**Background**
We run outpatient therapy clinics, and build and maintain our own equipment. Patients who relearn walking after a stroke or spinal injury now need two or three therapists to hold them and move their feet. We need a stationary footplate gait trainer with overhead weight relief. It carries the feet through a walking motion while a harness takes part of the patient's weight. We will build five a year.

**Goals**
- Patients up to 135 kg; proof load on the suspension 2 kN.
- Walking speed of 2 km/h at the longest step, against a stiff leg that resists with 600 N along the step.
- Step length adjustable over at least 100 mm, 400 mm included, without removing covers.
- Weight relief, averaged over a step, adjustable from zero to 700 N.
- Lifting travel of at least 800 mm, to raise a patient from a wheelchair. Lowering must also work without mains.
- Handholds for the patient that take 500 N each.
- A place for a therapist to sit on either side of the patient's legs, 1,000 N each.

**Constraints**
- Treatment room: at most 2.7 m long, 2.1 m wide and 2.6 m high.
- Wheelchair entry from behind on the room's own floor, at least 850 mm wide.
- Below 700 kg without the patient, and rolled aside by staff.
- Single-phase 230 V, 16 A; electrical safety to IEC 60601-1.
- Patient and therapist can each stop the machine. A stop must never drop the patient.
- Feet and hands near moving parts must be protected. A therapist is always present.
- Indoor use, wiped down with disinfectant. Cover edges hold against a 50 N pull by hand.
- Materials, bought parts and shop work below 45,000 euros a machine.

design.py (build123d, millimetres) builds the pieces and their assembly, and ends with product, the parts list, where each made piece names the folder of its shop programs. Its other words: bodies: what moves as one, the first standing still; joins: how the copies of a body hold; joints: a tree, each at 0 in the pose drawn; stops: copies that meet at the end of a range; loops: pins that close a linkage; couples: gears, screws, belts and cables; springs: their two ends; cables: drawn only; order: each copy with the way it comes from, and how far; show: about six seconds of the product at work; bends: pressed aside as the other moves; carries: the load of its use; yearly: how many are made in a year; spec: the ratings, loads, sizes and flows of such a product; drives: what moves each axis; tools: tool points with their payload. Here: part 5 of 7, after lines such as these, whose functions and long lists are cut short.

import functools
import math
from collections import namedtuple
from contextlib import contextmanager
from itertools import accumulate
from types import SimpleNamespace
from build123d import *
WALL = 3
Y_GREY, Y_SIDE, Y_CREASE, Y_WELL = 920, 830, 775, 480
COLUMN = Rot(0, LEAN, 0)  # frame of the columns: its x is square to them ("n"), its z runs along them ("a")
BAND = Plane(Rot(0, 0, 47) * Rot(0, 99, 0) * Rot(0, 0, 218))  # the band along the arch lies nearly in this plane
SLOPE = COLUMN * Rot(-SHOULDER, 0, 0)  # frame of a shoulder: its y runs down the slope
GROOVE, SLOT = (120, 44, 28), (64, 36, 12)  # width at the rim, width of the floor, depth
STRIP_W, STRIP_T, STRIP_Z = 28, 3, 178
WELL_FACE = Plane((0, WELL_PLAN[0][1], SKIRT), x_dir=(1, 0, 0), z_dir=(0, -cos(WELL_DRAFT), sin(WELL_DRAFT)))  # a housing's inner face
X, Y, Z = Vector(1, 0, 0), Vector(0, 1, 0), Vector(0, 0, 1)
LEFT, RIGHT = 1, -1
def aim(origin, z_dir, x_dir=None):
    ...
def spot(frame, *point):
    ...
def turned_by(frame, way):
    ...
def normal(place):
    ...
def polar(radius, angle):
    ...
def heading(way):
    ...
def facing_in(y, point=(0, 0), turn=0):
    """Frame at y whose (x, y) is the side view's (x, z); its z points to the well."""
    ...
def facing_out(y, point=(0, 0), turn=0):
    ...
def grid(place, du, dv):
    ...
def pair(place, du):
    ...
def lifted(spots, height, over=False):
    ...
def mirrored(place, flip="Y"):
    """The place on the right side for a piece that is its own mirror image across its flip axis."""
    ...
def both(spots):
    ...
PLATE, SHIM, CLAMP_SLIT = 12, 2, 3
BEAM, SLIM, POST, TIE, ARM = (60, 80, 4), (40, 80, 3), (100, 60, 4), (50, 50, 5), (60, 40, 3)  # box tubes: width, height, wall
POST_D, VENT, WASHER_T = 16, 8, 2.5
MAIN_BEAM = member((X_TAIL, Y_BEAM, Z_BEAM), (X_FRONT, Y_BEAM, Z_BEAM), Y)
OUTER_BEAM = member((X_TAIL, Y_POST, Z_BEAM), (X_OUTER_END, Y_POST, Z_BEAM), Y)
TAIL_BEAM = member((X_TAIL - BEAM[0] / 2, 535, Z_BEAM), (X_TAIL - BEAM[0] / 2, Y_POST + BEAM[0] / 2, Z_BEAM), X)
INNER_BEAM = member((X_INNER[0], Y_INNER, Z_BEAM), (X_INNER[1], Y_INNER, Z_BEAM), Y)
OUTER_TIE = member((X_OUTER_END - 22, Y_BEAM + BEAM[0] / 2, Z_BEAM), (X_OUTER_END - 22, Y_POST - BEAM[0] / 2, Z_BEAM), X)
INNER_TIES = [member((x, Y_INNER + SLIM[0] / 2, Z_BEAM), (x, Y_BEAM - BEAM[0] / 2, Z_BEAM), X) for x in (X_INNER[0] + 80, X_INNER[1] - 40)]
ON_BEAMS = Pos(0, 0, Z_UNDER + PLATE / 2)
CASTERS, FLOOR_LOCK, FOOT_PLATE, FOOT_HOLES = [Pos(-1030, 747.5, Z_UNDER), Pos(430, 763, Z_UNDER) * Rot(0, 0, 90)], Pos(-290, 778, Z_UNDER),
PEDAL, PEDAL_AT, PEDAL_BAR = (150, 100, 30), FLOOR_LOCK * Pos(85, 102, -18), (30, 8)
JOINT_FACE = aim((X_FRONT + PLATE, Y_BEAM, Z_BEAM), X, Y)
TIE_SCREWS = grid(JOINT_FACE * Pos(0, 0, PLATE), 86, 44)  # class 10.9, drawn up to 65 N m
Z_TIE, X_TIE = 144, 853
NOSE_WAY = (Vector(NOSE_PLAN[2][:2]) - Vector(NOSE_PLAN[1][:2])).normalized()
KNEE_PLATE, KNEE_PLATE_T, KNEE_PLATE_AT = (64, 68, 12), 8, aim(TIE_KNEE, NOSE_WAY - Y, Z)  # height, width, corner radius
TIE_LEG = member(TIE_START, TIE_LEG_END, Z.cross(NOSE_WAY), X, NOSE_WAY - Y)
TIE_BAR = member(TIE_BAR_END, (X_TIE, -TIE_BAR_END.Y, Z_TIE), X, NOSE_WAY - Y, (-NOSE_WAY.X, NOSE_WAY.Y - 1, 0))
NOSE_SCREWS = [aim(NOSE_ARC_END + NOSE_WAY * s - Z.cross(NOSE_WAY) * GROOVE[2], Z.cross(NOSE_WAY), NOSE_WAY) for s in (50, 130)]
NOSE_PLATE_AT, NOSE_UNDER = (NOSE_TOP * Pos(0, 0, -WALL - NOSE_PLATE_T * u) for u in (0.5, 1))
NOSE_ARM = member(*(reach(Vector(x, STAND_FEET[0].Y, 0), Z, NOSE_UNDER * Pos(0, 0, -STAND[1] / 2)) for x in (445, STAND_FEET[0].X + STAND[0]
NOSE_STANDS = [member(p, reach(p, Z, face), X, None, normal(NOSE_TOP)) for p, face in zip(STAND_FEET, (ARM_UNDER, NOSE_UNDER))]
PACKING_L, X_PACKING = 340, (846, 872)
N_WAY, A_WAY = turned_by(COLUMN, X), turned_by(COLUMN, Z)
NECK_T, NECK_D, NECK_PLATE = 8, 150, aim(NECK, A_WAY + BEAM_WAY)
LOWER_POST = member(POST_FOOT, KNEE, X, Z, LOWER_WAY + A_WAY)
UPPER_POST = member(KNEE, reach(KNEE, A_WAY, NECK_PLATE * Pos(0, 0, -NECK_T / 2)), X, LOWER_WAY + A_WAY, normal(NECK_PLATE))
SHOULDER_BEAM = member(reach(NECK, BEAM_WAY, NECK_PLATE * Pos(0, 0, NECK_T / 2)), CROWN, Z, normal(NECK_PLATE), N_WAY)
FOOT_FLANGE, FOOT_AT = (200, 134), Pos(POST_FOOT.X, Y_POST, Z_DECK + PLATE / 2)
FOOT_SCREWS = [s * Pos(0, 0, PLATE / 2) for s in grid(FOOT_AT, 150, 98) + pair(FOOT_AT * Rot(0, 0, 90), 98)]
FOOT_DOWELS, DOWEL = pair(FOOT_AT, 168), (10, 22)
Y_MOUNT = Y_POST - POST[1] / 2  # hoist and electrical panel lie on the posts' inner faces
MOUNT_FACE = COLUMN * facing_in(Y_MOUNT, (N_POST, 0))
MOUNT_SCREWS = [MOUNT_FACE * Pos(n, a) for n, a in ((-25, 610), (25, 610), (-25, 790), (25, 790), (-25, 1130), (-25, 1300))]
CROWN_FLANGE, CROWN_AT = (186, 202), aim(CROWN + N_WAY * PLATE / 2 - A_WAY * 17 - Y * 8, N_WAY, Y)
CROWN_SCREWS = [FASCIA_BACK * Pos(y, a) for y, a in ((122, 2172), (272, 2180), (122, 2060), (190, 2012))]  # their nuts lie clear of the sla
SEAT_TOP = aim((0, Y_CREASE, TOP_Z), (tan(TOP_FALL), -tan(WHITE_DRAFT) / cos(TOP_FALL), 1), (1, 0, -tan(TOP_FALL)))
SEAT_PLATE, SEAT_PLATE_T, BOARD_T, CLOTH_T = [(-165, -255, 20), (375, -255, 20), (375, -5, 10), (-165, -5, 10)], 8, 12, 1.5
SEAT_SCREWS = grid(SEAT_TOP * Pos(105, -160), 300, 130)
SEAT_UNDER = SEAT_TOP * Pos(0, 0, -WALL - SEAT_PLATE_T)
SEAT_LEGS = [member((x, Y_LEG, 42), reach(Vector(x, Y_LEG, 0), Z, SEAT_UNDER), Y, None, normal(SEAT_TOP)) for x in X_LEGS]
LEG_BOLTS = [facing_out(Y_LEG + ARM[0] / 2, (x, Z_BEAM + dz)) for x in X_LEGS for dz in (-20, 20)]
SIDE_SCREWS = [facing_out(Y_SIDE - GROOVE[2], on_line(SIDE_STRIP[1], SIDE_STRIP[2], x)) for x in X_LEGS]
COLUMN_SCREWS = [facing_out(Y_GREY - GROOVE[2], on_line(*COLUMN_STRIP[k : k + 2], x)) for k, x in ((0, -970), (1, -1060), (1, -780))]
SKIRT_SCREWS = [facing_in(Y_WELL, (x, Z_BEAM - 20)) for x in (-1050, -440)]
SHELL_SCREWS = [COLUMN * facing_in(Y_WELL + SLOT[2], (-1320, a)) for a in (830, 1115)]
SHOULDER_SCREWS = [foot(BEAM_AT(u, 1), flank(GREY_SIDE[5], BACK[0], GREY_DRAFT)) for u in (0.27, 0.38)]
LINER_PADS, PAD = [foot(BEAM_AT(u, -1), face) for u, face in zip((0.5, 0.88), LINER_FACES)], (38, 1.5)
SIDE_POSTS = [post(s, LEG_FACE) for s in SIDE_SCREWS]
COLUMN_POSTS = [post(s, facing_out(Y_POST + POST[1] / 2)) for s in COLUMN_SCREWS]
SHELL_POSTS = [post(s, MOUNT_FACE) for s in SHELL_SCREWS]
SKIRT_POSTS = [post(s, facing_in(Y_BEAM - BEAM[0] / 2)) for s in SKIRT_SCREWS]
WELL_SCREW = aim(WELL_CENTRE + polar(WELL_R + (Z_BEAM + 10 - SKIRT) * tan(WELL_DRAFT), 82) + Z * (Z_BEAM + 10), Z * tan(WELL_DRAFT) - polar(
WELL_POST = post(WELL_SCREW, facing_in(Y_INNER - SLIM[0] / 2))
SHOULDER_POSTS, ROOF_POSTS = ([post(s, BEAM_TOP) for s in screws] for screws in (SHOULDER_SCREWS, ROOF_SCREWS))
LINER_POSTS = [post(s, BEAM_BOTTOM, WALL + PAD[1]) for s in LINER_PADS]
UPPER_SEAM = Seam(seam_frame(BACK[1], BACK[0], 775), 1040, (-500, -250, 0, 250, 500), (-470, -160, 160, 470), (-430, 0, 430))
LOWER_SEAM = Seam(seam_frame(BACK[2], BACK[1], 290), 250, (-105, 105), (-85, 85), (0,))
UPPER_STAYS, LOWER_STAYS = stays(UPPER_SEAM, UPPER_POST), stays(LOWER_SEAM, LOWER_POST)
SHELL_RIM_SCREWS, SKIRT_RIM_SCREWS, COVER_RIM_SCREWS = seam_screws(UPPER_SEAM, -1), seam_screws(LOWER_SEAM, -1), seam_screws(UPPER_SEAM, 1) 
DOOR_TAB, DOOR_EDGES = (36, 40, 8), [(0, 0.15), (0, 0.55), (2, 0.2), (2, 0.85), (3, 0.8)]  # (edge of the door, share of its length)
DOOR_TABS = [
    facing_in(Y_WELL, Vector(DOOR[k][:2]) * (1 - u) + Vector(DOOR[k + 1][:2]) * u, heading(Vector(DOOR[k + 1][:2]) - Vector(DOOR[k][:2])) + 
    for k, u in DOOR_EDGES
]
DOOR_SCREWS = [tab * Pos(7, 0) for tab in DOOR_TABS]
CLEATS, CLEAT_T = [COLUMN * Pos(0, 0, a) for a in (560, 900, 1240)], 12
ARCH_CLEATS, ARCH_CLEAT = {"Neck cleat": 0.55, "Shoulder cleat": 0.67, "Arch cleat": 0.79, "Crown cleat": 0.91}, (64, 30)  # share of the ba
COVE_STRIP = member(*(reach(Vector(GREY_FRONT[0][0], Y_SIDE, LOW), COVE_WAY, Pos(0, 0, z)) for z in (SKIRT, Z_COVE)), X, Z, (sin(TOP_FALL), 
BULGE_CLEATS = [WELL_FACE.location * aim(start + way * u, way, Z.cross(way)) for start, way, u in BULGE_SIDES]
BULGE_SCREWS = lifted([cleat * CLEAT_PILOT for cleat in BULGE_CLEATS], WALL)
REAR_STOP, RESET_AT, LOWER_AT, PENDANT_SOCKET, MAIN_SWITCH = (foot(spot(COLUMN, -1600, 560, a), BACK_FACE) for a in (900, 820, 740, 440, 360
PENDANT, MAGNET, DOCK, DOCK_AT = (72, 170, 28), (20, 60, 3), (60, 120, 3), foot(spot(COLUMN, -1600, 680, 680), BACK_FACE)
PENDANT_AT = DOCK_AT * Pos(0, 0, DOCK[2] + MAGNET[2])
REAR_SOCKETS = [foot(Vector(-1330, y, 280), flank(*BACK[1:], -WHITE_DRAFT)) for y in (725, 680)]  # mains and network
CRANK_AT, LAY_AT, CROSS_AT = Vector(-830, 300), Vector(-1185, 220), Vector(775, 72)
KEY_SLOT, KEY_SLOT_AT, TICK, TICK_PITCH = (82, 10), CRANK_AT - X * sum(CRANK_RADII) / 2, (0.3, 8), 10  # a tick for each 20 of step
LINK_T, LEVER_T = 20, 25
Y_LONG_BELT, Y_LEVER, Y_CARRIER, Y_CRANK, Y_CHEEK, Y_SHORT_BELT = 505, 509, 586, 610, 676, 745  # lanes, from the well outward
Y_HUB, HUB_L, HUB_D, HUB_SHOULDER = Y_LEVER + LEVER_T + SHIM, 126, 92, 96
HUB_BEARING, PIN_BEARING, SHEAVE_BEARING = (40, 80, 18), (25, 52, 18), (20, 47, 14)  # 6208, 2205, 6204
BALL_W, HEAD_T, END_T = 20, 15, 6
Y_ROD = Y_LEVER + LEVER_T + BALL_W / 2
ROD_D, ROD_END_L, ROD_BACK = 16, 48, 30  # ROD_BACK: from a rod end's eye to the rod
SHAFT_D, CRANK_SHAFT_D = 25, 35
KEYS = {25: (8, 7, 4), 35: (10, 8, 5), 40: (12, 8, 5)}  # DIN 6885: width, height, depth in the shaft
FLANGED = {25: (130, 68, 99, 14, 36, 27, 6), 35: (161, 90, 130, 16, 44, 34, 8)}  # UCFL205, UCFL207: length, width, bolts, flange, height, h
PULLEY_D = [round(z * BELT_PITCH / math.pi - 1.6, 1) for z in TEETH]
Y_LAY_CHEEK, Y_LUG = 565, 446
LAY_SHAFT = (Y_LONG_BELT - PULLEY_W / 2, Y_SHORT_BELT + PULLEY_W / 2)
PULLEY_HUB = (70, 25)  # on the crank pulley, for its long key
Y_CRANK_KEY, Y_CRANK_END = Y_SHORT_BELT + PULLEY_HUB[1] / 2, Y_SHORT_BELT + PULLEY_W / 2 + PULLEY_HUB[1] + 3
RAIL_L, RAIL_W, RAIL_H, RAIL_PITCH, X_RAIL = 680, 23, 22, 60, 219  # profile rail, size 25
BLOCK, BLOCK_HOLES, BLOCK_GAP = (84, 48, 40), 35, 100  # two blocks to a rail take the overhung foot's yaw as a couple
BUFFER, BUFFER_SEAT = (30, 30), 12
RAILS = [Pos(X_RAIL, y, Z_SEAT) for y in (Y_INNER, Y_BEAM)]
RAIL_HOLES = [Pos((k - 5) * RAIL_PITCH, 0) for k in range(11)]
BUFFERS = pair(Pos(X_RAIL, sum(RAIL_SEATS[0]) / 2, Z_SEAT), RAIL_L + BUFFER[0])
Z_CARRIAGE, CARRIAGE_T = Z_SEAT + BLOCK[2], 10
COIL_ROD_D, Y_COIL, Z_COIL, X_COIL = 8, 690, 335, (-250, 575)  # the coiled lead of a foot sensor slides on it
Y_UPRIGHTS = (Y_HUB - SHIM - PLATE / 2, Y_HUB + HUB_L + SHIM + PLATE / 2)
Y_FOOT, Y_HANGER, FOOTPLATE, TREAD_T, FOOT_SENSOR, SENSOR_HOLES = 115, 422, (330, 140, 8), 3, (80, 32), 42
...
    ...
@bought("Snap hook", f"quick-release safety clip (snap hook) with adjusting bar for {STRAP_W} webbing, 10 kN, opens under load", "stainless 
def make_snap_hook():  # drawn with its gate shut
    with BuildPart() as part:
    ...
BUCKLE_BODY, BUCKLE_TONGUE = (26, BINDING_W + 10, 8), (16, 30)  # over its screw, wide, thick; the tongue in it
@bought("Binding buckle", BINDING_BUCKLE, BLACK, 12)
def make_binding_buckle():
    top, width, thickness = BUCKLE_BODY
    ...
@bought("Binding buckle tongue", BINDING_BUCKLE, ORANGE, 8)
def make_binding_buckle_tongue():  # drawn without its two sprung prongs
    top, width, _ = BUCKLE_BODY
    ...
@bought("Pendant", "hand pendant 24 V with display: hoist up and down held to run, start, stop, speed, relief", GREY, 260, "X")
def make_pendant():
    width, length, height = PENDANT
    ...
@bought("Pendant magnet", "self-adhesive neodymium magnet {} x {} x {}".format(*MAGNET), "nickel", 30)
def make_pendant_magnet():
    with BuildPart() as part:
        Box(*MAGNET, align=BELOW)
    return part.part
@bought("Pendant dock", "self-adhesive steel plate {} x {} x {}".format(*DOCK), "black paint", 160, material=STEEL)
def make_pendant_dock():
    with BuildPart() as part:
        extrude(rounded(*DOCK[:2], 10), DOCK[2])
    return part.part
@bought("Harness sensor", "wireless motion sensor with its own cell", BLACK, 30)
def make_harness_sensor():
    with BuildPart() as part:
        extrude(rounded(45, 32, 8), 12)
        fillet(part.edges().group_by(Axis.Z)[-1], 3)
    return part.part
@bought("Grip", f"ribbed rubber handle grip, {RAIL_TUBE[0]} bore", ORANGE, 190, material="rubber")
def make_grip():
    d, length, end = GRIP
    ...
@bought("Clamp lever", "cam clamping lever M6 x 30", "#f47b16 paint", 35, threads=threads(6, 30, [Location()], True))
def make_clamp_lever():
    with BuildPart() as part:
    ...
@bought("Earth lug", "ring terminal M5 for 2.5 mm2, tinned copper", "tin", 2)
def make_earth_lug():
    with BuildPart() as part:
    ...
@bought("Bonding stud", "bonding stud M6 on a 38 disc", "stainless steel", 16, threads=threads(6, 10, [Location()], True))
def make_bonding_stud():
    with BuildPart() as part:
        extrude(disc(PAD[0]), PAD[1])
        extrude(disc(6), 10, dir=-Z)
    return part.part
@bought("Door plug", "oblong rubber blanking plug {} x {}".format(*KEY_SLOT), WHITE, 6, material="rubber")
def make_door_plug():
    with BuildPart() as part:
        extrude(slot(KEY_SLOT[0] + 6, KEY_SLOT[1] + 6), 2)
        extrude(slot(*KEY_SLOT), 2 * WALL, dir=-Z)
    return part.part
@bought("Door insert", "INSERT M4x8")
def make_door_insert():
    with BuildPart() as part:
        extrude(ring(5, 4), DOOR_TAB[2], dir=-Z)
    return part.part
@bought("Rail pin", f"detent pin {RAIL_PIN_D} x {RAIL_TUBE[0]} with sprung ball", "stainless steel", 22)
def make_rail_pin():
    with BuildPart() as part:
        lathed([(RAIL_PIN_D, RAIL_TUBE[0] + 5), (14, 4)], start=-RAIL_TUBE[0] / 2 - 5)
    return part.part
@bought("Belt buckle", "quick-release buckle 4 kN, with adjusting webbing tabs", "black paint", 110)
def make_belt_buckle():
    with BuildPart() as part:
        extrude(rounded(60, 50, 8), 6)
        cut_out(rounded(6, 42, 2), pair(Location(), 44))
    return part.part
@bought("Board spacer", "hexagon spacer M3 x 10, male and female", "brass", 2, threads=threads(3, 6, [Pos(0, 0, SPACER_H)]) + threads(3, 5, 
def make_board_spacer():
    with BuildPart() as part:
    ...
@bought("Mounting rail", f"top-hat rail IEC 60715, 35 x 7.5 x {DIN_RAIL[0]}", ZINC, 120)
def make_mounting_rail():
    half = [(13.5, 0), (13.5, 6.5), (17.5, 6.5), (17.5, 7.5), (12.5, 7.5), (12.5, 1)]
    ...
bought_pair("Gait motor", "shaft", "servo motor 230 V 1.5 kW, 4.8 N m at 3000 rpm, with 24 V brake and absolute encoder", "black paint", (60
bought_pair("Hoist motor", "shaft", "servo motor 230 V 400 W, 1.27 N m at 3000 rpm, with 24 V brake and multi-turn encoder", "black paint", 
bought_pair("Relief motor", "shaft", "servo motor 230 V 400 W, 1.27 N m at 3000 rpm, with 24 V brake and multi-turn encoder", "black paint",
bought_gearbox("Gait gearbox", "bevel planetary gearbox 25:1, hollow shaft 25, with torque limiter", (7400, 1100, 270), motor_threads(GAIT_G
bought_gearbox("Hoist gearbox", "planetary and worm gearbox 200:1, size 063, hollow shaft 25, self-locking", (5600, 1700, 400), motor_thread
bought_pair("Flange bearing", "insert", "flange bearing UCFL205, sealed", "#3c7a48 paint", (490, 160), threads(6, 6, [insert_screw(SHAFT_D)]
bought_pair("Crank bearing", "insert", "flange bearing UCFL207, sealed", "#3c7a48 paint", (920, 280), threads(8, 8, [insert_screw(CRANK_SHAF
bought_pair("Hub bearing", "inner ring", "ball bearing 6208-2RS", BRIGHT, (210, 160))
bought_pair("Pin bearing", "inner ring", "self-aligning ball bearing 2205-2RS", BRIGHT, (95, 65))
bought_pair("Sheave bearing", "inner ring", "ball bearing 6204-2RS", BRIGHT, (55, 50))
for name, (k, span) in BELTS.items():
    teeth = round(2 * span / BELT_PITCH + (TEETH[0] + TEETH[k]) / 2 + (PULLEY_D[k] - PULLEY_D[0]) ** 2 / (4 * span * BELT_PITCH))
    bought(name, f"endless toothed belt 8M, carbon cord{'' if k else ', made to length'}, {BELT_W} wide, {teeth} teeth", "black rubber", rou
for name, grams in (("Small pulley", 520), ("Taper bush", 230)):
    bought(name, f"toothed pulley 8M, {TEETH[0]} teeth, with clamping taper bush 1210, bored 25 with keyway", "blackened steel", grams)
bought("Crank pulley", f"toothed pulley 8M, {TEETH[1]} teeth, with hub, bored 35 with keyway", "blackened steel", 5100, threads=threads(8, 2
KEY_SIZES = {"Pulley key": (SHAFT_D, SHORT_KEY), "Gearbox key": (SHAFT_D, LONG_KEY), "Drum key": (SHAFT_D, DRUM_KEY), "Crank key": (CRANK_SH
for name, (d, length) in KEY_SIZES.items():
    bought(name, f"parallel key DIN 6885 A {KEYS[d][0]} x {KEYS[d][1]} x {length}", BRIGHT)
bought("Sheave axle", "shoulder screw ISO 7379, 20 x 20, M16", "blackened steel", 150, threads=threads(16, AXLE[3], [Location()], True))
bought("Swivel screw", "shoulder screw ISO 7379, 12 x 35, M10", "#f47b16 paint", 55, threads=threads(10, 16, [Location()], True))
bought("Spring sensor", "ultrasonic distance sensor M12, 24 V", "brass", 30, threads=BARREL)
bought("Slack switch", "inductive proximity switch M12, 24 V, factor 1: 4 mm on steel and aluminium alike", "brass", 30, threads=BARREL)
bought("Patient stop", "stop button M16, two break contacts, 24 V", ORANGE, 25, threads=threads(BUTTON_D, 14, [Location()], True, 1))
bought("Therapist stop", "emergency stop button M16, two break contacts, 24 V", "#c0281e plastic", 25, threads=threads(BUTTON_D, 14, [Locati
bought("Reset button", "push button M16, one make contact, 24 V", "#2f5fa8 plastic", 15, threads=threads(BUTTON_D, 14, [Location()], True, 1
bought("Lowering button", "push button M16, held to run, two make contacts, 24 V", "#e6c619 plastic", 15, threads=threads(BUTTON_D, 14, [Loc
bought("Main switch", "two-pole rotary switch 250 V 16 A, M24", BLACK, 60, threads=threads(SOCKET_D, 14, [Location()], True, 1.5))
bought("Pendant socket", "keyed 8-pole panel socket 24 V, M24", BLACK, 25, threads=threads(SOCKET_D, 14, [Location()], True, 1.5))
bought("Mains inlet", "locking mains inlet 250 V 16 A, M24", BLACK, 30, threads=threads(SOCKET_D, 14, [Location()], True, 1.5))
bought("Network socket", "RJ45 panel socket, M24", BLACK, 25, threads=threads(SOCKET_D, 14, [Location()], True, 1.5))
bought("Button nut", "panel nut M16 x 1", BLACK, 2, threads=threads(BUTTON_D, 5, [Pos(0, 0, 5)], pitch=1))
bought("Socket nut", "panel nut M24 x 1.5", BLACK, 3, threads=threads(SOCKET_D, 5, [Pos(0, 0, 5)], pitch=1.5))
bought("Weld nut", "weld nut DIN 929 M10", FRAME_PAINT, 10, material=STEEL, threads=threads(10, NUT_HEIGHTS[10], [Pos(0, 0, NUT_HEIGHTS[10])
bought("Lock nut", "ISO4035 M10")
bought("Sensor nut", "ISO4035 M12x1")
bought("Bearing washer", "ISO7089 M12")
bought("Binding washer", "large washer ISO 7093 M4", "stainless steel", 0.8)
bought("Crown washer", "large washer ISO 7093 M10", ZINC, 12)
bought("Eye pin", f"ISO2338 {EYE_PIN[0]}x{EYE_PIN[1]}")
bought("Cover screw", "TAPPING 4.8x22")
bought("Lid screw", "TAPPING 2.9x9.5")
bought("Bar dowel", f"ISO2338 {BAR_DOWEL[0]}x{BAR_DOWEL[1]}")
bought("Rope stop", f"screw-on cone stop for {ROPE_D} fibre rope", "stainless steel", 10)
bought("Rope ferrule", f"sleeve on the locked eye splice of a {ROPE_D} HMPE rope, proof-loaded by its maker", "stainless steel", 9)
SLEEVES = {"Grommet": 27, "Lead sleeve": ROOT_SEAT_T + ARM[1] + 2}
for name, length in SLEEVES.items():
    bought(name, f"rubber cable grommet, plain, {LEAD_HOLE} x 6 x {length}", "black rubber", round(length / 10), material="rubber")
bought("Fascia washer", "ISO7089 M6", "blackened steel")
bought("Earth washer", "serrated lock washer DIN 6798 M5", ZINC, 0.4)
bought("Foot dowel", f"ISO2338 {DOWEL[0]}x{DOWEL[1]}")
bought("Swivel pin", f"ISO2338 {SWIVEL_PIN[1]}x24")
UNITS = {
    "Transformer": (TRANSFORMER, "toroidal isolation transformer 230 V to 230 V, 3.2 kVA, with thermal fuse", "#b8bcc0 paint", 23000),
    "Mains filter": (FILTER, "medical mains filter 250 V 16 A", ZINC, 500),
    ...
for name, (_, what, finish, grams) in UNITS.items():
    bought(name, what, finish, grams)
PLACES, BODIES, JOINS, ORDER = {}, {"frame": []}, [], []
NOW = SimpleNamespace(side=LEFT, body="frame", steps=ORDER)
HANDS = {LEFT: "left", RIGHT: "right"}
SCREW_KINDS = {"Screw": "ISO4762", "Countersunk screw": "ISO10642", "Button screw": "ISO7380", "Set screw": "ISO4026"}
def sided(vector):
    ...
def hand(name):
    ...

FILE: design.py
def copy_of(name, place, body=None):
    """One more copy, on the side being built."""
    name = name if name in PIECES else f"{name} {HANDS[NOW.side]}"
    PLACES.setdefault(name, []).append(place if NOW.side == LEFT else mirrored(place, FLIPS[name]))
    copy = f"{name}-{len(PLACES[name])}"
    BODIES.setdefault(body or NOW.body, []).append(copy)
    return copy


def step(copies, come, travel, **how):
    way = {"from": sided(come.normalized()), "travel": travel} if NOW.steps and not how else {}
    NOW.steps.append({"put": copies, **way, **how})


def put(name, place, come=None, travel=60, body=None, **how):
    """Fits a copy, or a list of them; they come along their own z unless told otherwise."""
    places = [getattr(p, "place", p) for p in (place if isinstance(place, list) else [place])]
    copies = [copy_of(name, p, body) for p in places]
    ways = [come or normal(p) for p in places]
    for way in {tuple(sided(w)): w for w in ways}.values():
        step([c for c, w in zip(copies, ways) if sided(w) == sided(way)], way, travel, **how)
    return copies if isinstance(place, list) else copies[0]


def unit(parts, come, travel=60):
    """Fits the parts (name, place, body) of a bought unit in one step."""
    copies = [copy_of(*part) for part in parts]
    step(copies, come, travel)
    return copies


def screws(m, length, spots, kind="Screw", finish=None, travel=None, **how):
    name = f"{kind} M{m}x{length}"
    bought(name, f"{SCREW_KINDS[kind]} M{m}x{length}", finish)
    return put(name, list(spots), travel=travel or length + 5, **how)


def nuts(m, spots):
    bought(f"Locking nut M{m}", f"ISO10511 M{m}")
    return put(f"Locking nut M{m}", list(spots), travel=2 * m + 4)


def join(kind, one, *others):
    JOINS.extend([one, other, kind] for group in others for other in (group if isinstance(group, list) else [group]))


def weld(one, *others):
    join("weld", one, *others)


@contextmanager
def now(**state):
    before = dict(vars(NOW))
    vars(NOW).update(state)
    yield
    vars(NOW).update(before)


@contextmanager
def bench(name, come, travel=100, **state):
    """What is fitted inside is built aside, and then goes in as one."""
    steps = []
    with now(steps=steps, **state):
        yield
    NOW.steps.append({"group": name, "steps": steps})
    step(["@" + name], come, travel) if len(NOW.steps) > 1 else NOW.steps.append({"put": ["@" + name]})


def key(name, shaft, z):
    d = KEY_SIZES[name][0]
    return put(name, shaft * aim((d / 2 - KEYS[d][2], 0, z), X, Z), travel=12)


def bearing(name, place, outer_body, inner_body, come=None):
    return unit([(name, place, outer_body), (f"{name} inner ring", place, inner_body)], come or normal(place), 30)


def flange_bearing(name, place, body, travel=60):
    unit([(name, place, "frame"), (f"{name} insert", place, body)], normal(place), travel)


def lock(bore, *seats):
    """Sets flange bearings fast on their shaft."""
    for seat in seats:
        screws(FLANGED[bore][6], FLANGED[bore][6], [seat * insert_screw(bore)], "Set screw", travel=25)


def small_pulley(shaft, place):
    wheel, bush = unit([("Small pulley", place), ("Taper bush", place)], normal(place), 40)
    join("clamp", bush, shaft)
    return wheel


def washered(spots):
    """Lays a washer on each spot, and gives the spots on top of them."""
    put("Bearing washer", spots, travel=25)
    return lifted(spots, WASHER_T)


def bolt_heads(place, bore):
    return washered(lifted(flange_bolts(place, bore), FLANGED[bore][3]))


def earth_stud(place):
    put("Earth washer", place, travel=10)
    put("Earth lug", place * Pos(0, 0, EARTH_WASHER_T), travel=10)
    screws(5, 8, lifted([place], 2 * EARTH_WASHER_T))


def mount(thickness, length):
    """Bolts hoist or panel through the post."""
    screws(10, length, lifted(MOUNT_SCREWS, thickness), travel=320)
    nuts(10, lifted(MOUNT_SCREWS, -POST[1], True))


def gearbox(name, size, place, output, rotor, come, travel, turn=0):
    unit([(name, place, "frame"), (f"{name} output", place * Rot(0, 0, turn), output), (f"{name} input", place * motor_seat(size), rotor)], come, travel)


def motor(name, size, place, turn, rotor):
    unit([(name, place * Rot(0, 0, turn), "frame"), (f"{name} shaft", place, rotor)], normal(place), 45)
    screws(size.screw, 20, lifted(grid(place, size.holes, size.holes), MOTOR_FLANGE))


def buffer(place):
    put("Buffer", place, travel=30)
    screws(6, 20, lifted([place], BUFFER_SEAT))


def side_frame():
    with bench(hand("side frame"), -X):
        main = put("Main beam", MAIN_BEAM)
        weld(main, put("Crush sleeve", lifted(LEG_BOLTS, -ARM[0] - BEAM[0]), travel=65), put("Weld nut", lifted(LEG_BOLTS, -ARM[0] - BEAM[0], True), travel=15))
        tail = put("Tail beam", TAIL_BEAM, -X)
        tie = put("Outer tie", OUTER_TIE, Y)
        outer = put("Outer beam", OUTER_BEAM, Y)
        ties = put("Inner tie", INNER_TIES, -Y)
        inner = put("Inner beam", INNER_BEAM, -Y)
        flange = put("Beam flange", JOINT_FACE * Pos(0, 0, -PLATE / 2))
        deck, bed = put("Deck", ON_BEAMS), put("Bed", ON_BEAMS)
        weld(main, tail, tie, ties, flange, deck, bed)
        weld(outer, tail, tie, deck)
        weld(inner, ties, bed)
        weld(inner, put("Well post", WELL_POST, -Y))
        weld(main, put("Skirt post", SKIRT_POSTS, -Y))
        weld(main, put("Crank guard", GUARDS_AT[0], -Z), put("Belt guard", GUARDS_AT[1], -Z))
        weld(deck, tail, put("Cheek", facing_in(Y_CHEEK), Z), put("Inner cheek", facing_in(Y_LAY_CHEEK + 1), Z))
        for (name, trail), place in zip(CASTER_TRAILS.items(), CASTERS):
            unit([(name, place), (f"{name} wheel", place * wheel_at(trail))], -Z, 100)
            screws(8, 16, lifted(foot_screws(place), -6, True))
        unit([("Floor lock", FLOOR_LOCK), ("Floor lock foot", FLOOR_LOCK)], -Z, 100)
        screws(8, 20, lifted(foot_screws(FLOOR_LOCK), PLATE))
        join("press", deck, put("Foot dowel", lifted(FOOT_DOWELS, -1.5 * PLATE + 0.5), travel=20))
        put("Curtain emitter" if NOW.side == LEFT else "Curtain receiver", CURTAIN_AT, -Z, 30)
        screws(4, 12, lifted([CURTAIN_AT * s for s in CURTAIN_HOLES], -CURTAIN_EAR[1], True))
        nuts(4, lifted([CURTAIN_AT * s for s in CURTAIN_HOLES], GUARD_T))
        put("Guide rail", RAILS, travel=20)
        screws(6, 20, [rail * hole * Pos(0, 0, RAIL_H - 9) for rail in RAILS for hole in RAIL_HOLES])
        buffer(BUFFERS[1])


def nose_tie():
    with bench("nose tie", X):
        bar = put("Tie bar", TIE_BAR)
        for side in HANDS:
            with now(side=side):
                knee = put("Knee plate", KNEE_PLATE_AT, Y)
                weld(bar, knee)
                leg = put("Tie leg", TIE_LEG, -NOSE_WAY)
                weld(leg, knee, put("Tie flange", JOINT_FACE * Pos(0, 0, PLATE / 2), -X), put("Bearing lug", facing_in(Y_LUG), -Z))
                weld(leg, put("Nose post", [aim(spot(s, 0, 0, -WALL), -normal(s), NOSE_WAY) for s in NOSE_SCREWS], Z))
                rear, front = (put(f"{end} nose stand", size) for end, size in zip(("Rear", "Front"), NOSE_STANDS))
                arm = put("Nose arm", NOSE_ARM, Z)
                weld(rear, leg, arm)
                weld(put("Nose plate", NOSE_PLATE_AT), arm, front)
                weld(front, leg)
        join("glue", bar, put("Nose packing", facing_in(PACKING_L / 2, (X_TIE, Z_TIE)), Z, 20))
    shaft = put("Cross shaft", facing_out(0, CROSS_AT, 90), Y, 2 * CROSS_HALF, "cross shaft")
    for side in HANDS:
        with now(side=side):
            screws(10, 25, TIE_SCREWS)
            seat = facing_out(Y_LUG + PLATE / 2, CROSS_AT)
            flange_bearing("Flange bearing", seat, "cross shaft", 75)
            screws(12, 50, bolt_heads(seat, SHAFT_D))
            nuts(12, washered(lifted(flange_bolts(seat, SHAFT_D), -PLATE, True)))
            with now(body="cross shaft"):
                key("Pulley key", facing_out(0, CROSS_AT, 90), Y_LONG_BELT)
                lock(SHAFT_D, seat)
                PULLEYS[hand("cross")] = small_pulley(shaft, facing_out(Y_LONG_BELT, CROSS_AT, 90))


PULLEYS, LEVERS = {}, {}


def layshaft():
    body, axis = hand("layshaft"), facing_out(0, LAY_AT, 90)
    if NOW.side == RIGHT:
        gearbox("Gait gearbox", GAIT_GEARBOX, GAIT_GEARBOX_AT, body, "gait rotor", Z, 160, 90)
        screws(8, 25, grid(facing_out(Y_CHEEK + PLATE / 2, LAY_AT), GAIT_GEARBOX.holes, GAIT_GEARBOX.holes))
        motor("Gait motor", GAIT_MOTOR, GAIT_MOTOR_AT, GAIT_PLUGS, "gait rotor")
    with bench(body, Y, 280, body=body):
        shaft = put("Layshaft", axis * Pos(0, 0, LAY_SHAFT[0]))
        if NOW.side == RIGHT:
            key("Gearbox key", axis, LAY_KEYS[1][1])
    for seat, y, name in ((facing_in(Y_LAY_CHEEK + 1 - PLATE / 2, LAY_AT, 90), Y_LONG_BELT, "inner"), (facing_out(Y_CHEEK + PLATE / 2, LAY_AT, 90), Y_SHORT_BELT, "outer")):
        flange_bearing("Flange bearing", seat, body, 85)
        screws(12, 30, bolt_heads(seat, SHAFT_D))
        with now(body=body):
            key("Pulley key", axis, y)
            lock(SHAFT_D, seat)
            PULLEYS[hand(name)] = small_pulley(shaft, aim(spot(axis, 0, 0, y), normal(seat), Z))


def crank():
    body, pose = hand("crank"), STRIDES[NOW.side]
    axis, inner, outer = facing_out(0, CRANK_AT, pose.angle), facing_in(Y_CHEEK - PLATE / 2, CRANK_AT), facing_out(Y_CHEEK + PLATE / 2, CRANK_AT)
    for seat in (inner, outer):
        flange_bearing("Crank bearing", seat, body)
    screws(12, 65, bolt_heads(inner, CRANK_SHAFT_D))
    nuts(12, bolt_heads(outer, CRANK_SHAFT_D))
    with now(body=body):
        with bench(body, -Y, 200):
            shaft = put("Crank shaft", axis * Pos(0, 0, Y_CRANK_SHAFT))
            weld(shaft, put("Crank", facing_in(Y_CRANK, CRANK_AT, pose.angle), travel=30))
        lock(CRANK_SHAFT_D, inner, outer)
        key("Crank key", axis, Y_CRANK_KEY)
        PULLEYS[hand("crank")] = put("Crank pulley", axis * Pos(0, 0, Y_SHORT_BELT), Y, 40 + PULLEY_HUB[1])
        screws(8, 20, [axis * Pos(0, 0, Y_SHORT_BELT) * PULLEY_SCREW], "Set screw", travel=round((PULLEY_D[1] - CRANK_SHAFT_D) / 2) + 6)
        put("Encoder magnet", axis * Pos(0, 0, Y_CRANK_END), travel=15)


def linkage():
    pose, pin_body, carriage, carrier, foot_body, rod = STRIDES[NOW.side], *map(hand, ("crank pin", "carriage", "carrier", "plate", "rod"))
    slide = Pos(pose.slide.X + BLOCK_GAP / 2, 0, Z_CARRIAGE)
    with now(body=carriage):
        for place in [slide * s * Pos(0, 0, -BLOCK[2]) for s in BLOCKS[::-1]]:
            put("Guide block", place, -X, round(place.position.X - X_RAIL + (RAIL_L + BLOCK[0]) / 2) + 5)
        with bench(carriage, Z, 30):
            weld(put("Carriage plate", slide), put("Upright", [facing_in(y, pose.slide) for y in Y_UPRIGHTS], Z))
        screws(6, 16, [slide * s for s in BLOCK_SCREWS])
    buffer(BUFFERS[0])
    with bench(carrier, Z, 120, body=carrier):
        beam = put("Carrier", facing_out(Y_CARRIER, pose.pin, pose.tilt))
        hubs = [facing_out(Y_HUB, point) for point in (pose.hub, pose.slide)]
        copies = put("Hub", hubs, -Y, 90)
        weld(beam, copies)
        for place, hub, inside in zip(hubs, copies, (foot_body, carriage)):
            join("press", hub, bearing("Hub bearing", place, carrier, inside, -Y)[0])
            put("Hub sleeve", place * Pos(0, 0, HUB_BEARING[2]), travel=HUB_L, body=inside)
            join("press", hub, bearing("Hub bearing", place * Pos(0, 0, HUB_L - HUB_BEARING[2]), carrier, inside)[0])
        join("press", beam, bearing("Pin bearing", facing_out(Y_PIN_BEARING, pose.pin), carrier, pin_body)[0])
        put("Pin spacer", facing_out(Y_PIN_BEARING + PIN_BEARING[2], pose.pin), travel=10, body=pin_body)
    with now(body=carriage):
        put("Shim", [facing_out(y, pose.slide) for y in (Y_HUB - SHIM, Y_HUB + HUB_L)], Z, 80)
        put("Carriage pin", facing_in(Y_CARRIAGE_PIN, pose.slide), Y, 160)
        end = facing_in(Y_UPRIGHTS[0] - PLATE / 2, pose.slide)
        put("End washer", end, travel=10)
        screws(12, 25, lifted([end], END_T))
    with now(body=pin_body):
        put("Crank pin", facing_out(Y_PIN, pose.pin, pose.angle), -Y, 60)
        put("Pin nut", facing_in(Y_CRANK + LINK_T / 2 + PIN_NUT_STEPS[0][1], pose.pin, pose.angle), path=[sided(Y * 4), sided(X * 70)])
        screws(10, 70, [facing_in(Y_PIN + PIN_SCREW_SEAT[1], pose.pin)], travel=200)
    put("Shim", facing_in(Y_HUB, pose.hub), travel=10, body=foot_body)
    turn = heading(pose.tip - pose.back)
    ends = [facing_in(Y_ROD, pose.back, turn), facing_in(Y_ROD, pose.tip, turn + 180)]
    with bench(rod, -Y, 40, body=rod):
        put("Tie rod", ends[0] * aim((ROD_BACK, 0, 0), X))
        for place, body in zip(ends, (pin_body, foot_body)):
            with bench(f"{body} rod end", -turned_by(place, X), 25):
                unit([("Rod end", place), ("Rod end ball", place, body)], Z)
                put("Lock nut", place * aim((ROD_BACK - 5, 0, 0), X), travel=28)
        with now(body=foot_body):
            lever = facing_out(Y_LEVER + LEVER_T / 2, pose.hub, pose.pitch + 180)
            LEVERS[NOW.side] = put("Lever", lever, -Y, 20)
            screws(10, 40, [lever * PINCH_SCREW])  # drawn up once the plate shaft is in
            screws(10, 35, [facing_out(Y_ROD + BALL_W / 2, pose.tip)])
    with now(body=pin_body):
        screws(10, 35, [facing_in(Y_ROD - BALL_W / 2, pose.back)])
    put("Long belt", facing_in(Y_LONG_BELT, LAY_AT, heading(CROSS_AT - LAY_AT)), in_place="wound")
    put("Crank belt", facing_in(Y_SHORT_BELT, LAY_AT, heading(CRANK_AT - LAY_AT)), in_place="wound")
    put("Pulley guard", PULLEY_GUARD_AT, X, PULLEY_GUARD_L + 30)
    screws(5, 8, GUARD_SCREWS)
    join("glue", f"Bed {HANDS[NOW.side]}-1", put("Coil rod", facing_in(Y_COIL), Z, 20))


def seat_frame():
    with bench(hand("seat frame"), Y, 260):
        top = put("Seat plate", SEAT_UNDER * Pos(0, 0, SEAT_PLATE_T / 2))
        for name, leg, side_post, bolts in zip(("Rear", "Front"), SEAT_LEGS, SIDE_POSTS, (LEG_BOLTS[:2], LEG_BOLTS[2:])):
            weld(put(f"{name} seat leg", leg, -Z), top, put("Side post", side_post, Y), put("Crush sleeve", lifted(bolts, -ARM[0]), travel=65))
    screws(10, 130, LEG_BOLTS)


def rope_sheave(name, place, axle=True):
    put("Rope keeper", place * Rot(90, 0, 0), normal(place), 30)
    put("Sheave spacer", place * Pos(0, 0, KEEPER_T), travel=30)
    seat = place * Pos(0, 0, KEEPER_T + SHEAVE_SPACER)
    with bench(name, normal(place), 30):
        wheel = put("Sheave", seat * Pos(0, 0, -SHEAVE_LIP), body=name)
        join("press", wheel, bearing("Sheave bearing", seat, name, NOW.body)[0])
    if axle:
        put("Sheave axle", place * Pos(0, 0, KEEPER_T), travel=45)


def column():
    with bench(hand("column"), Z, 30):
        flange, lower = put("Foot flange", FOOT_AT), put("Lower post", LOWER_POST, Z)
        upper, neck = put("Upper post", UPPER_POST), put("Neck plate", NECK_PLATE)
        beam = put("Shoulder beam", SHOULDER_BEAM)
        weld(lower, flange, upper)
        weld(neck, upper, beam)
        weld(upper, put("Crush sleeve", lifted(MOUNT_SCREWS, -POST[1]), travel=65))
        weld(beam, put("Crown flange", CROWN_AT))
        arm = put("Reach arm", REACH_ARM)
        cross_arm, rail_seat = put("Cross arm", CROSS_ARM, N_WAY), put("Rail seat", ROOT_SEAT_AT, N_WAY)
        weld(cross_arm, arm, rail_seat, put("Arm cap", ARM_CAPS, travel=15))
        posts = put("Column post", COLUMN_POSTS, Y)
        weld(lower, posts[0])
        weld(upper, arm, posts[1:], put("Shell post", SHELL_POSTS, -Y))
        for end, post_copy, seam, sizes in (("Upper", upper, UPPER_SEAM, UPPER_STAYS), ("Lower", lower, LOWER_SEAM, LOWER_STAYS)):
            props = put(f"{end} stay", sizes, -normal(sizes[0].place), 20)
            weld(post_copy, props)
            weld(put(f"{end} seam rail", seam.place, -Y, 30), props)
        for what, sizes in (("shoulder", SHOULDER_POSTS), ("roof", ROOF_POSTS), ("liner", LINER_POSTS)):
            weld(beam, [put(f"{end} {what} post", size, -normal(size.place)) for end, size in zip(("Rear", "Front"), sizes)])
        weld(lower, put("Encoder arm", ENCODER_ARM_AT, X))
        face = ENCODER_ARM_AT * Pos(0, 0, ENCODER_ARM_T / 2)
        put("Crank encoder", face)
        screws(4, 12, lifted([face * s for s in ENCODER_SCREWS], -ENCODER_ARM_T, True))
        if NOW.side == LEFT:
            weld(put("Boss plate", BOSS_PLATE_AT * Pos(0, 0, BOSS_PLATE[2] / 2)), beam, put("Sheave boss", CORNER_BOSS, -normal(CORNER_BOSS.place)))
            rope_sheave("corner sheave", CORNER_SHEAVE.place)
        join("press", rail_seat, put("Lead sleeve", ROOT_HOLE * Pos(0, 0, -ROOT_SPACER[1] - SLEEVES["Lead sleeve"]), travel=80))
        earth_stud(RAIL_EARTH)
        put("Bonding stud", lifted(LINER_PADS, -WALL - PAD[1]), travel=15)
    screws(12, 25, FOOT_SCREWS, path=[sided(Z * 30), sided(X * 250), sided(Y * 200)])


def canopy():
    with bench("canopy tie", N_WAY, 300):
        tie, fairlead = put("Canopy tie", CANOPY_TIE_AT), put("Fairlead plate", FAIRLEAD_AT, -X)
        weld(tie, fairlead, put("Drop lug", DROP_LUG, -N_WAY))
        join("press", fairlead, put("Fairlead", lifted([FAIRLEAD_AT], FAIRLEAD_T / 2 + FAIRLEAD_STEPS[0][1], True), Z, 20))
        unit([("Limit switch", LIMIT_SEAT), ("Limit switch plunger", LIMIT_SEAT, "limit plunger")], Z, 30)
        rope_sheave("drop sheave", DROP_SHEAVE.place, axle=False)
        put("Load pin", LOAD_PIN_AT, travel=70)
        screws(6, 20, [LOAD_PIN_AT * PIN_LOCK * Pos(0, 0, PIN_FLAT + 20 - DROP_LUG_W / 2)], "Set screw")
        nuts(16, lifted([DROP_SHEAVE.place], -LUG_T, True))
    screws(10, 40, both(CROWN_SCREWS), "Countersunk screw")
    backs = lifted(both(CROWN_SCREWS), -2 * PLATE, True)
    put("Crown washer", backs, travel=17)
    nuts(10, lifted(backs, WASHER_T))


def relief_at(a):
    return RELIEF * Pos(0, 0, a)


def relief(feet):
    """Two springs press the sliding plate, whose sheave hangs in the rope; the ball screw sets their force."""
    head_top, guides = relief_at(A_HEAD + LINK_T), lambda a: [relief_at(a) * g for g in GUIDES]
    ring_copy = unit([("Screw support", head_top), ("Screw support ring", head_top * Pos(0, 0, 2), "ball screw")], A_WAY, 20)[1]
    screws(5, 30, lifted([relief_at(A_HEAD) * s for s in SUPPORT_SCREWS], 0, True))
    with bench("driven plate", -A_WAY, 70, body="driven plate"):
        driven = put("Driven plate", relief_at(A_SETTER + LINK_T / 2))
        join("press", driven, put("Linear bushing", guides(A_SETTER + LINK_T - BUSHING[1]), travel=50))
        screw = unit([("Ball nut", relief_at(A_SETTER + LINK_T)), ("Ball screw", relief_at(A_SCREW), "ball screw")], A_WAY, 100)[1]
        screws(5, 25, [relief_at(A_SETTER + LINK_T + NUT[3]) * s for s in NUT_SCREWS])
        put("Spring sensor", relief_at(A_SETTER - 12) * Pos(*RANGER_AT), travel=40)
        put("Sensor nut", relief_at(A_SETTER + LINK_T) * Pos(*RANGER_AT), travel=30)
    put("Coupling", relief_at(A_COUPLING), travel=60, body="ball screw")
    join("press", screw, ring_copy)  # the bearing unit's own lock nut holds it
    motor("Relief motor", RELIEF_MOTOR, RELIEF_MOTOR_AT, RELIEF_PLUGS, "ball screw")
    with now(body="ball screw"):
        screws(5, 8, [relief_at(A_COUPLING) * s for s in COUPLING_SCREWS], "Set screw", travel=40)
    put("Relief spring", guides(A_FLOAT + LINK_T), -A_WAY, 25, "float")
    with bench("float", -Y, 100, body="float"):
        sliding = put("Sliding plate", relief_at(A_FLOAT + LINK_T / 2))
        join("press", sliding, put("Linear bushing", guides(A_FLOAT), -A_WAY, 50))
        put("Float lug", FLOAT_SHEAVE * Pos(0, 0, -LUG_T / 2), -A_WAY)
        screws(8, 35, [relief_at(A_FLOAT + LINK_T) * s for s in LUG_SCREWS])
        rope_sheave("float sheave", FLOAT_SHEAVE)
    for foot_copy, rubber in zip(feet, put("Float buffer", guides(A_GUIDE + LINK_T), -Y)):
        join("glue", foot_copy, rubber)
    put("Guide rod", guides(A_GUIDE), -A_WAY, GUIDE_L + 5)
    screws(6, 14, [g * aim((0, -GUIDE_FOOT_R, 0), -Y) for g in guides(A_GUIDE + LINK_T / 2)], "Set screw")
    put("Slack switch", guides(A_FLOAT - FLOAT - 2)[0] * SLACK_AT * Rot(180, 0, 0), travel=30)
    put("Sensor nut", guides(A_GUIDE)[0] * SLACK_AT * Rot(180, 0, 0), travel=35)


def hoist():
    on_base = lambda y, turn=0: COLUMN * facing_in(y, DRUM_AT, turn)
    axis = COLUMN * facing_out(0, DRUM_AT)
    with bench("hoist", -Y, 320):
        base = put("Hoist base", MOUNT_FACE * Pos(0, 0, BASE_T / 2))
        feet = put("Guide foot", [relief_at(A_GUIDE + LINK_T / 2) * g for g in GUIDES], -Y)
        tops = (A_FLOAT + LINK_T + FLOAT, A_SETTER + LINK_T + RELIEF_RANGE[1])
        stops = put("Plate stop", [s * aim((0, 0, 0), X, Y) for a in tops for s in pair(relief_at(a), 120)], -Y)
        pillars = put("Pillar", grid(COLUMN * facing_out(Y_HOIST_CHEEK + PLATE / 2, DRUM_AT), *PILLARS), -Y)
        weld(base, feet, stops, pillars, put("Head block", relief_at(A_HEAD + LINK_T / 2), -Y))
        relief(feet)
        seat = on_base(Y_MOUNT - BASE_T, 90)
        flange_bearing("Flange bearing", seat, "drum")
        screws(12, 30, bolt_heads(seat, SHAFT_D))
        with bench("drum", -Y, 140, body="drum"):
            put("Drum shaft", axis * Pos(0, 0, DRUM_SHAFT[0]))
            key("Drum key", axis, Y_DRUM)
            put("Drum", axis * Pos(0, 0, Y_DRUM - DRUM_L / 2), travel=100)
            screws(8, 30, [axis * aim((-SHAFT_D / 2 - 30, 0, Y_DRUM), -X)], "Set screw")
            put("Rope stop", axis * ROPE_ANCHOR * Pos(0, 0, Y_DRUM - DRUM_L / 2 - ROPE_STOP[1]), -Y, 15)
        with bench("hoist cheek", -Y, 130):
            put("Hoist cheek", on_base(Y_HOIST_CHEEK, 180))
            cheek_seat = COLUMN * facing_out(Y_HOIST_CHEEK + PLATE / 2, DRUM_AT, 90)
            flange_bearing("Flange bearing", cheek_seat, "drum")
            screws(12, 30, bolt_heads(cheek_seat, SHAFT_D))
        screws(8, 25, grid(on_base(Y_HOIST_CHEEK - PLATE / 2), *PILLARS))
        with now(body="drum"):
            lock(SHAFT_D, seat, cheek_seat)
            key("Gearbox key", axis, DRUM_KEYS[0][1])
        gearbox("Hoist gearbox", HOIST_GEARBOX, HOIST_GEARBOX_AT, "drum", "hoist rotor", -Y, HOIST_GEARBOX.width + 12, 180)
        screws(8, 20, [HOIST_GEARBOX_AT * s * Pos(0, 0, 8) for s in GEARBOX_BOLTS])
        motor("Hoist motor", HOIST_MOTOR, HOIST_MOTOR_AT, HOIST_PLUGS, "hoist rotor")
    mount(BASE_T, 90)


GAIT_MOTOR_AT, HOIST_MOTOR_AT = GAIT_GEARBOX_AT * motor_seat(GAIT_GEARBOX), HOIST_GEARBOX_AT * motor_seat(HOIST_GEARBOX)
RELIEF_MOTOR_AT = relief_at(A_HEAD + LINK_T + SUPPORT_H)
GAIT_PLUGS, HOIST_PLUGS, RELIEF_PLUGS = 180, -90, -90  # how each motor is turned on its seat


def on_panel(size):
    return ON_PANEL * Pos(*size.at)


def electrics():
    with bench("panel", -Y, 320):
        put("Panel", MOUNT_FACE * Pos(0, 0, PANEL_T / 2))
        rail = put("Mounting rail", ON_PANEL * Pos(DIN_MIDDLE, A_DIN))
        screws(5, 8, [ON_PANEL * s * Pos(0, 0, 1) for s in DIN_HOLES])
        for stud in EARTH_STUDS:
            earth_stud(stud)
        for name, (size, *_) in UNITS.items():
            copy = put(name, on_panel(size), travel=20)
            if size in BOLTED:
                screws(5, 10, [on_panel(size) * s * Pos(0, 0, EAR_T) for s in ear_holes(size)])
            else:
                join("clamp", copy, rail)
        put("Board spacer", grid(BOARD_AT, *BOARD_HOLES), travel=10)
        put("Sensor board", BOARD_AT * Pos(0, 0, SPACER_H), travel=20)
        screws(3, 6, lifted(grid(BOARD_AT, *BOARD_HOLES), SPACER_H + BOARD[2]))
    mount(PANEL_T, 80)


def cover_screws(spots):
    screws(4, 12, spots, "Countersunk screw", travel=50)


def panel_part(name, nut, place):
    put(name, place, travel=40)
    put(nut, lifted([place], -WALL, True), travel=35)


COVERS = {}

def arch_covers():
    with bench(hand("grey cover"), Y, 720):
        COVERS[hand("column")], COVERS[hand("shoulder")] = put("Column cover", COLUMN), put("Shoulder cover", COLUMN, A_WAY)
        join("glue", COVERS[hand("column")], COVERS[hand("shoulder")])
    cover_screws(COLUMN_SCREWS + SHOULDER_SCREWS + COVER_RIM_SCREWS)
    COVERS[hand("liner")] = put("Liner", SLOPE, -A_WAY, 200)
    first = 2 * (NOW.side == RIGHT)
    join("glue", COVERS[hand("liner")], [f"Bonding stud-{first + k}" for k in (1, 2)])


def door_tabs(which):
    tabs = put("Door tab", lifted(DOOR_TABS[which], -WALL - DOOR_TAB[2] / 2), Y, 20)
    for tab, insert in zip(tabs, put("Door insert", lifted(DOOR_SCREWS[which], -WALL), travel=15)):
        join("press", tab, insert)  # melted in
    return tabs


def white_covers():
    with bench(hand("lower shell"), -Y, 320):
        skirt = put("Column skirt", Location())
        housing = put("Housing", Location(), X)
        join("glue", skirt, housing, door_tabs(slice(2, None)))
        join("glue", housing, put("Brush", BRUSH_AT, Y, 20))
        if NOW.side == RIGHT:
            for name, place in zip(("Mains inlet", "Network socket"), REAR_SOCKETS):
                panel_part(name, "Socket nut", place)
    cover_screws(SKIRT_SCREWS + SKIRT_RIM_SCREWS)
    with bench(hand("upper shell"), -Y, 320):
        COVERS[hand("shell")] = put("Column shell", Location())
        join("glue", COVERS[hand("shell")], door_tabs(slice(2)))
        panel_part("Therapist stop", "Button nut", REAR_STOP)
        if NOW.side == RIGHT:
            panel_part("Reset button", "Button nut", RESET_AT)
            panel_part("Lowering button", "Button nut", LOWER_AT)
            panel_part("Pendant socket", "Socket nut", PENDANT_SOCKET)
            panel_part("Main switch", "Socket nut", MAIN_SWITCH)
            dock = put("Pendant dock", DOCK_AT, travel=10)
            join("glue", COVERS[hand("shell")], dock)
            magnet = put("Pendant magnet", DOCK_AT * Pos(0, 0, DOCK[2]), travel=10)
            join("magnet", dock, magnet)
            join("glue", magnet, put("Pendant", PENDANT_AT, travel=10))
    cover_screws(SHELL_SCREWS + SHELL_RIM_SCREWS)
    join("press", put("Door", DOOR_AT, travel=20), put("Door plug", facing_in(Y_WELL, KEY_SLOT_AT), travel=10))
    screws(4, 10, DOOR_SCREWS, "Countersunk screw", "white paint")


def plate_frame(side):
    pose = STRIDES[side]
    return Pos(pose.hub.X, 0, pose.hub.Y) * Rot(0, -pose.pitch, 0)


def footplate():
    pose, frame = STRIDES[NOW.side], plate_frame(NOW.side)
    pad, top = frame * Pos(0, Y_FOOT, Z_PAD), frame * Pos(0, Y_FOOT, -TREAD_T - FOOTPLATE[2] / 2)
    with now(body=hand("plate")):
        with bench(hand("hanger"), -Y, 290):
            hanger = put("Hanger", frame * aim((0, 0, 0), X, Y))
            axis = facing_out(Y_HANGER, pose.hub, pose.pitch + 180)
            shaft = put("Plate shaft", axis)
            weld(hanger, shaft, put("Sensor pad", pad * Pos(0, 0, -PLATE / 2)))
            key("Lever key", axis, LEVER_SEAT)
            put("Foot sensor", [pad * SENSORS[0] * Rot(0, 0, 180), pad * SENSORS[1]], travel=20)
            screws(6, 20, lifted([pad * s for s in SENSOR_SCREWS], -PLATE, True))
        join("clamp", LEVERS[NOW.side], shaft)
        end = facing_out(Y_HUB + HUB_L, pose.hub)
        put("End washer", end, travel=10)
        screws(12, 25, lifted([end], END_T))
    return pad, top


def foot_fittings(top):
    with now(body=hand("plate")):
        sole_copy = put("Footplate", top, travel=40)
        screws(6, 16, lifted([top * s for s in SENSOR_SCREWS], FOOTPLATE[2] / 2), "Countersunk screw")
        join("glue", sole_copy, put("Tread", top * Pos(0, 0, (FOOTPLATE[2] + TREAD_T) / 2), travel=10))
        put("Heel cup", top * Pos(X_CUP_SCREW, 0, HEEL_RISE) * Rot(0, 0, 180), travel=50)
        screws(4, 12, [top * s for s in edge_screws(X_CUP_SCREW, HEEL_CUP[1])], "Button screw")
        for x in X_BINDINGS:
            outer, inner = top * edge_screws(x, BUCKLE_BODY[2])[0], top * edge_screws(x, WEBBING_T)[1]
            buckle = top * aim((x, FOOTPLATE[1] / 2 + BUCKLE_BODY[2] / 2, 0), Y, Z)
            tongue = unit([("Binding buckle", buckle), ("Binding buckle tongue", buckle)], Y, 15)[1]
            screws(4, 16, [outer], "Button screw")
            join("clamp", tongue, put("Binding", top * aim((x, 0, 0), -X, Z), in_place="threaded"))  # the clip's adjusting bar jams it
            put("Binding washer", inner, travel=10)
            screws(4, 12, lifted([inner], 1), "Button screw")


def seat():
    with bench(hand("seat"), normal(SEAT_TOP), 30):
        board, foam = put("Seat board", SEAT_TOP * Pos(0, 0, BOARD_T / 2)), put("Seat foam", SEAT_TOP)
        join("glue", foam, board, put("Seat cover", SEAT_TOP, travel=200))
    put("Cover screw", lifted(SEAT_SCREWS, -WALL - SEAT_PLATE_T, True), path=[sided(normal(SEAT_TOP) * -30), sided(Y * 350)])


def outer_covers():
    with bench(hand("bulge"), WELL_FACE.y_dir, 250):
        join("glue", put("Bulge", WELL_FACE.location), put("Bulge cleat", BULGE_CLEATS, -WELL_FACE.z_dir, 30), put("Sensing edge", SENSING_EDGE_AT, -WELL_FACE.y_dir, 15))
    put("Cover screw", BULGE_SCREWS, travel=480)
    with bench(hand("side panel"), Y, 240):
        side = put("Side panel", Location())
        join("glue", side, put("Pedal pocket", Location(), -Y, 40))
    cover_screws(SIDE_SCREWS + NOSE_SCREWS + [WELL_SCREW])
    join("glue", side, put("Cove", COVE_STRIP, Y, 110))
    cleats = put("Band cleat", CLEATS, Y, 180) + [put(name, cleat_seat(name)[0], -turned_by(cleat_seat(name)[0], polar(1, cleat_seat(name)[1] + 10)), 60) for name in ARCH_CLEATS]
    join("glue", COVERS[hand("column")], cleats[:4])
    join("glue", COVERS[hand("shoulder")], cleats[4:])
    join("glue", put("Band", BAND.location), cleats)
    # The strips lie on removable mounting tape, and peel off for the screws under them
    join("glue", COVERS[hand("column")], put("Column strip", facing_out(Y_GREY - GROOVE[2] + STRIP_T / 2) * Rot(180, 0, 0), Y, 40))
    join("glue", side, put("Side strip", facing_in(Y_SIDE - GROOVE[2] + STRIP_T / 2), Y, 40))
    join("glue", COVERS["nose"], put("Nose strip", Pos(0, 0, STRIP_Z), Z.cross(NOSE_WAY) + Y, 50))
    join("glue", COVERS[hand("shell")], put("Slot strip", facing_in(Y_WELL + SLOT[2] - STRIP_T / 2), travel=20))
    join("glue", f"Floor lock {HANDS[NOW.side]}-1", put("Pedal", PEDAL_AT, Y, 120))


def clamp(name, place, d, come, travel):
    with bench(hand(f"clamp {len(PLACES.get('Clamp lever', []))}"), come, travel):
        collar = put(name, place)
        put("Clamp lever", place * clamp_bolt(d) * Rot(0, 0, 90 * (name == "Stop box")), travel=35)
        nuts(6, lifted([place * clamp_bolt(d)], -CLAMP_EAR[1], True))
    return collar


def stop_box(grip_tube):
    box, button, lid = clamp("Stop box", STOP_BOX_AT, STOP_RING_D, GRIP_WAY, 300), STOP_BOX_AT * STOP_BUTTON_AT, STOP_BOX_AT * STOP_LID_AT
    join("clamp", grip_tube, box)
    join("press", box, put("Grommet", button * Pos(0, 0, -STOP_ROOM[2] - STOP_ROOM[0] - SLEEVES["Grommet"]), travel=70))
    put("Patient stop", button, travel=35)
    put("Button nut", lifted([button], -STOP_ROOM[2], True), path=[sided(normal(button) * -24), sided(GRIP_WAY * -45)])
    put("Stop box lid", lid * Pos(0, 0, -SHIM / 2), -GRIP_WAY, 10)
    put("Lid screw", lifted([lid * s for s in LID_SCREWS], -SHIM, True), travel=12)


def handrail():
    put("Root spacer", lifted(ROOT_SCREWS, -ROOT_PLATE[2] - ROOT_SPACER[1]), travel=10)
    with bench(hand("handrail"), normal(ROOT_AT), 30):
        root, socket = put("Root plate", ROOT_AT * Pos(0, 0, ROOT_PLATE[2] / 2)), put("Rail socket", RAIL_SOCKET)
        with bench(hand("lined rail"), ROOT_WAY, 60):
            rail = put("Handrail", RAIL_AT)
            weld(rail, put("Rail stiffener", STIFFENER, -ROOT_WAY, round(STIFFENER.length) + 5))
        weld(socket, root, rail)
    screws(10, 40, ROOT_SCREWS)
    rear, front = (aim((x, Y_RAIL, Z_RAIL), X * s, -Z) for x, s in zip(X_COLLARS, (-1, 1)))
    first = clamp("Rail collar", rear, COLLAR[0], X, 30)
    inner = put("Inner rail", INNER_RAIL, travel=100)
    join("glue", inner, put("Rail sleeve", aim((X_SLEEVE[0], Y_RAIL, Z_RAIL), X), travel=260))
    second = clamp("Rail collar", front, COLLAR[0], X, 70)
    grip_tube = put("Grip tube", GRIP_PLANE, X)
    join("clamp", first, rail, inner)
    join("clamp", second, grip_tube, inner)
    for pin, outer in zip(put("Rail pin", RAIL_PINS, travel=50), (rail, grip_tube)):
        join("press", pin, outer)  # a push fit; a sprung ball at its tip keeps it in
    stop_box(grip_tube)
    join("glue", grip_tube, put("Grip", GRIP_AT, travel=GRIP[1] + 5))


# Each strap: its name, frame and length, and how far out it lies at its anchor and at its hook
HUNG = [("Hanging strap", frame, STRAP_L, Y_BAR_STRAP, Y_BELT_STRAP) for frame in (REAR_HANG, FRONT_HANG)] + [("Chest strap", CHEST_HANG, CHEST_L, X_CHEST_STRAP, X_CHEST_STRAP)]
ANCHOR_SEATS = STRAP_SEATS + [BAR_END]


def fitting(frame, along, out):
    return frame * aim((along, out + LOOP_R, 0), Y, X)


def harness():
    """The harness is put on in the wheelchair, and clips to the spreader's six straps."""
    anchors, hooks = {}, {}
    eye_base, chest = Pos(ROPE_X, 0, Z_STOP + STOP_T), lambda x: aim((x, 0, 0), X, Y)
    with bench("harness", -Z, 30, body="harness"):
        bar = put("Cross bar", CROSS_BAR_AT)
        join("press", bar, put("Swivel pin", Pos(ROPE_X, SWIVEL_PIN[0], Z_STOP + STOP_T + 1 - 24), travel=25))
        with now(body="hook"):
            for rise, come in ((THRUST_T, -Z), (0, -Z), (2 * THRUST_T + CROSS_BAR[2], Z)):
                put("Thrust washer", Pos(ROPE_X, 0, Z_STOP - SWIVEL_SCREW[1] + rise), come, 10)
            put("Swivel screw", aim((ROPE_X, 0, Z_STOP), -Z), travel=60)
            put("Swivel stop", Pos(ROPE_X, 0, Z_STOP) * Rot(0, 0, 90), travel=25)
            eye = put("Eye nut", eye_base, travel=20)
            join("press", eye, put("Eye pin", eye_base * aim((-EYE_PIN[1] / 2, 0, EYE_PIN_Z), X), travel=25))
            join("linked", eye, put("Thimble", eye_base * aim((0, 0, EYE[2] + EYE[0] - EYE[1] + THIMBLE[0] - THIMBLE[1] - 0.1), Y), in_place="opened"))
            ferrule = put("Rope ferrule", Pos(ROPE_X, 0, Z_ROPE_END), travel=10)
            join("glue", ferrule, put("Hook stop", Pos(ROPE_X, 0, Z_ROPE_END + FERRULE[1]), travel=10))  # so that it doesn't ride up the rope
        for side in HANDS:
            with now(side=side):
                join("press", bar, put("Bar dowel", lifted(DOWEL_SEATS, 12 - BAR_DOWEL[1]), Y, 20))
                put("Side bar", SIDE_BAR_AT, Y)
                screws(10, 50, [SIDE_BAR_AT * aim((SIDE_BAR[1] / 2, 0, 0), X)], "Button screw", "blackened steel")
                anchors[side] = [put("Strap anchor", fitting(frame, 0, top), normal(seat), 20) for (_, frame, _, top, _), seat in zip(HUNG, ANCHOR_SEATS)]
                screws(8, 16, lifted(ANCHOR_SEATS, FITTING_T), "Button screw", "blackened steel")
        with bench("belts", -Z, 80):
            belt = put("Torso belt", Pos(ROPE_X, 0, Z_TORSO))
            front = put("Front strap", chest(X_CHEST + WEBBING_T / 2) * Pos(0, 1385))
            yoke = put("Yoke", chest(X_CHEST - PADDING_T / 2), -X, 20)
            join("sew", front, belt, yoke)
            join("sew", belt, put("Belt pad", Pos(ROPE_X, 0, Z_TORSO - 25), X))
            join("sew", front, put("Yoke buckle", chest(X_CHEST + WEBBING_T + 2.5) * Pos(0, 1465) * Rot(0, 0, 90)))
            join("sew", belt, put("Belt buckle", [aim((X_BACK, 0, Z_TORSO + dz), -X, Y) for dz in (-60, 60)]))
            join("glue", belt, put("Harness sensor", aim((X_BACK, 40, Z_TORSO), -X, Y)))  # it sits on hook-and-loop tape
            for side in HANDS:
                with now(side=side):
                    join("sew", put("Shoulder strap", facing_in(SHOULDER_Y), Z, 100), yoke, belt)
                    for k, ((_, frame, length, _, low), cloth) in enumerate(zip(HUNG, (belt, belt, yoke))):
                        with bench(hand(f"clip {k + 1}"), turned_by(frame, Y), 20):
                            hooks[side, k] = put("Snap hook", fitting(frame, length, low))
                            loop = put("Harness loop", frame * Pos(length, low), in_place="threaded")
                        join("clamp", hooks[side, k], loop)
                        join("sew", cloth, loop)
                    leg = put("Leg strap", aim((ROPE_X + LEG_STRAP_X, 0, 0), -X, Z), Y)
                    cuff = put("Thigh cuff", Pos(ROPE_X, Y_CUFF, Z_CUFF), -Z, 100)
                    flap = put("Cuff flap", Pos(ROPE_X, Y_CUFF, Z_CUFF), X)
                    join("sew", leg, belt, cuff)
                    join("sew", flap, cuff, put("Cuff strap", chest(ROPE_X + CUFF[0] / 2 + PADDING_T + WEBBING_T / 2) * Pos(Y_CUFF + 15, Z_CUFF)))
                    join("sew", cuff, put("Belt buckle", aim((ROPE_X - CUFF[0] / 2, Y_CUFF, Z_CUFF), -X, Y)))
                    join("sew", leg, put("Buckle", facing_out(Y_BELT_STRAP + WEBBING_T / 2 + 2.5, (ROPE_X + LEG_STRAP_X, 1182), 90)))  # the strap runs through it and sets its length
        for side in HANDS:
            with now(side=side):
                for k, (name, frame, *_) in enumerate(HUNG):
                    strap = put(name, frame, in_place="threaded")
                    join("clamp", hooks[side, k], strap)  # the clip's adjusting bar jams it
                    join("sew", strap, anchors[side][k])


def on_both_sides(*stages):
    for side in HANDS:
        with now(side=side):
            for stage in stages:
                stage()


on_both_sides(side_frame)
nose_tie()
on_both_sides(layshaft, crank, linkage, seat_frame, column)
canopy()
hoist()
with now(side=RIGHT):
    electrics()
on_both_sides(arch_covers)
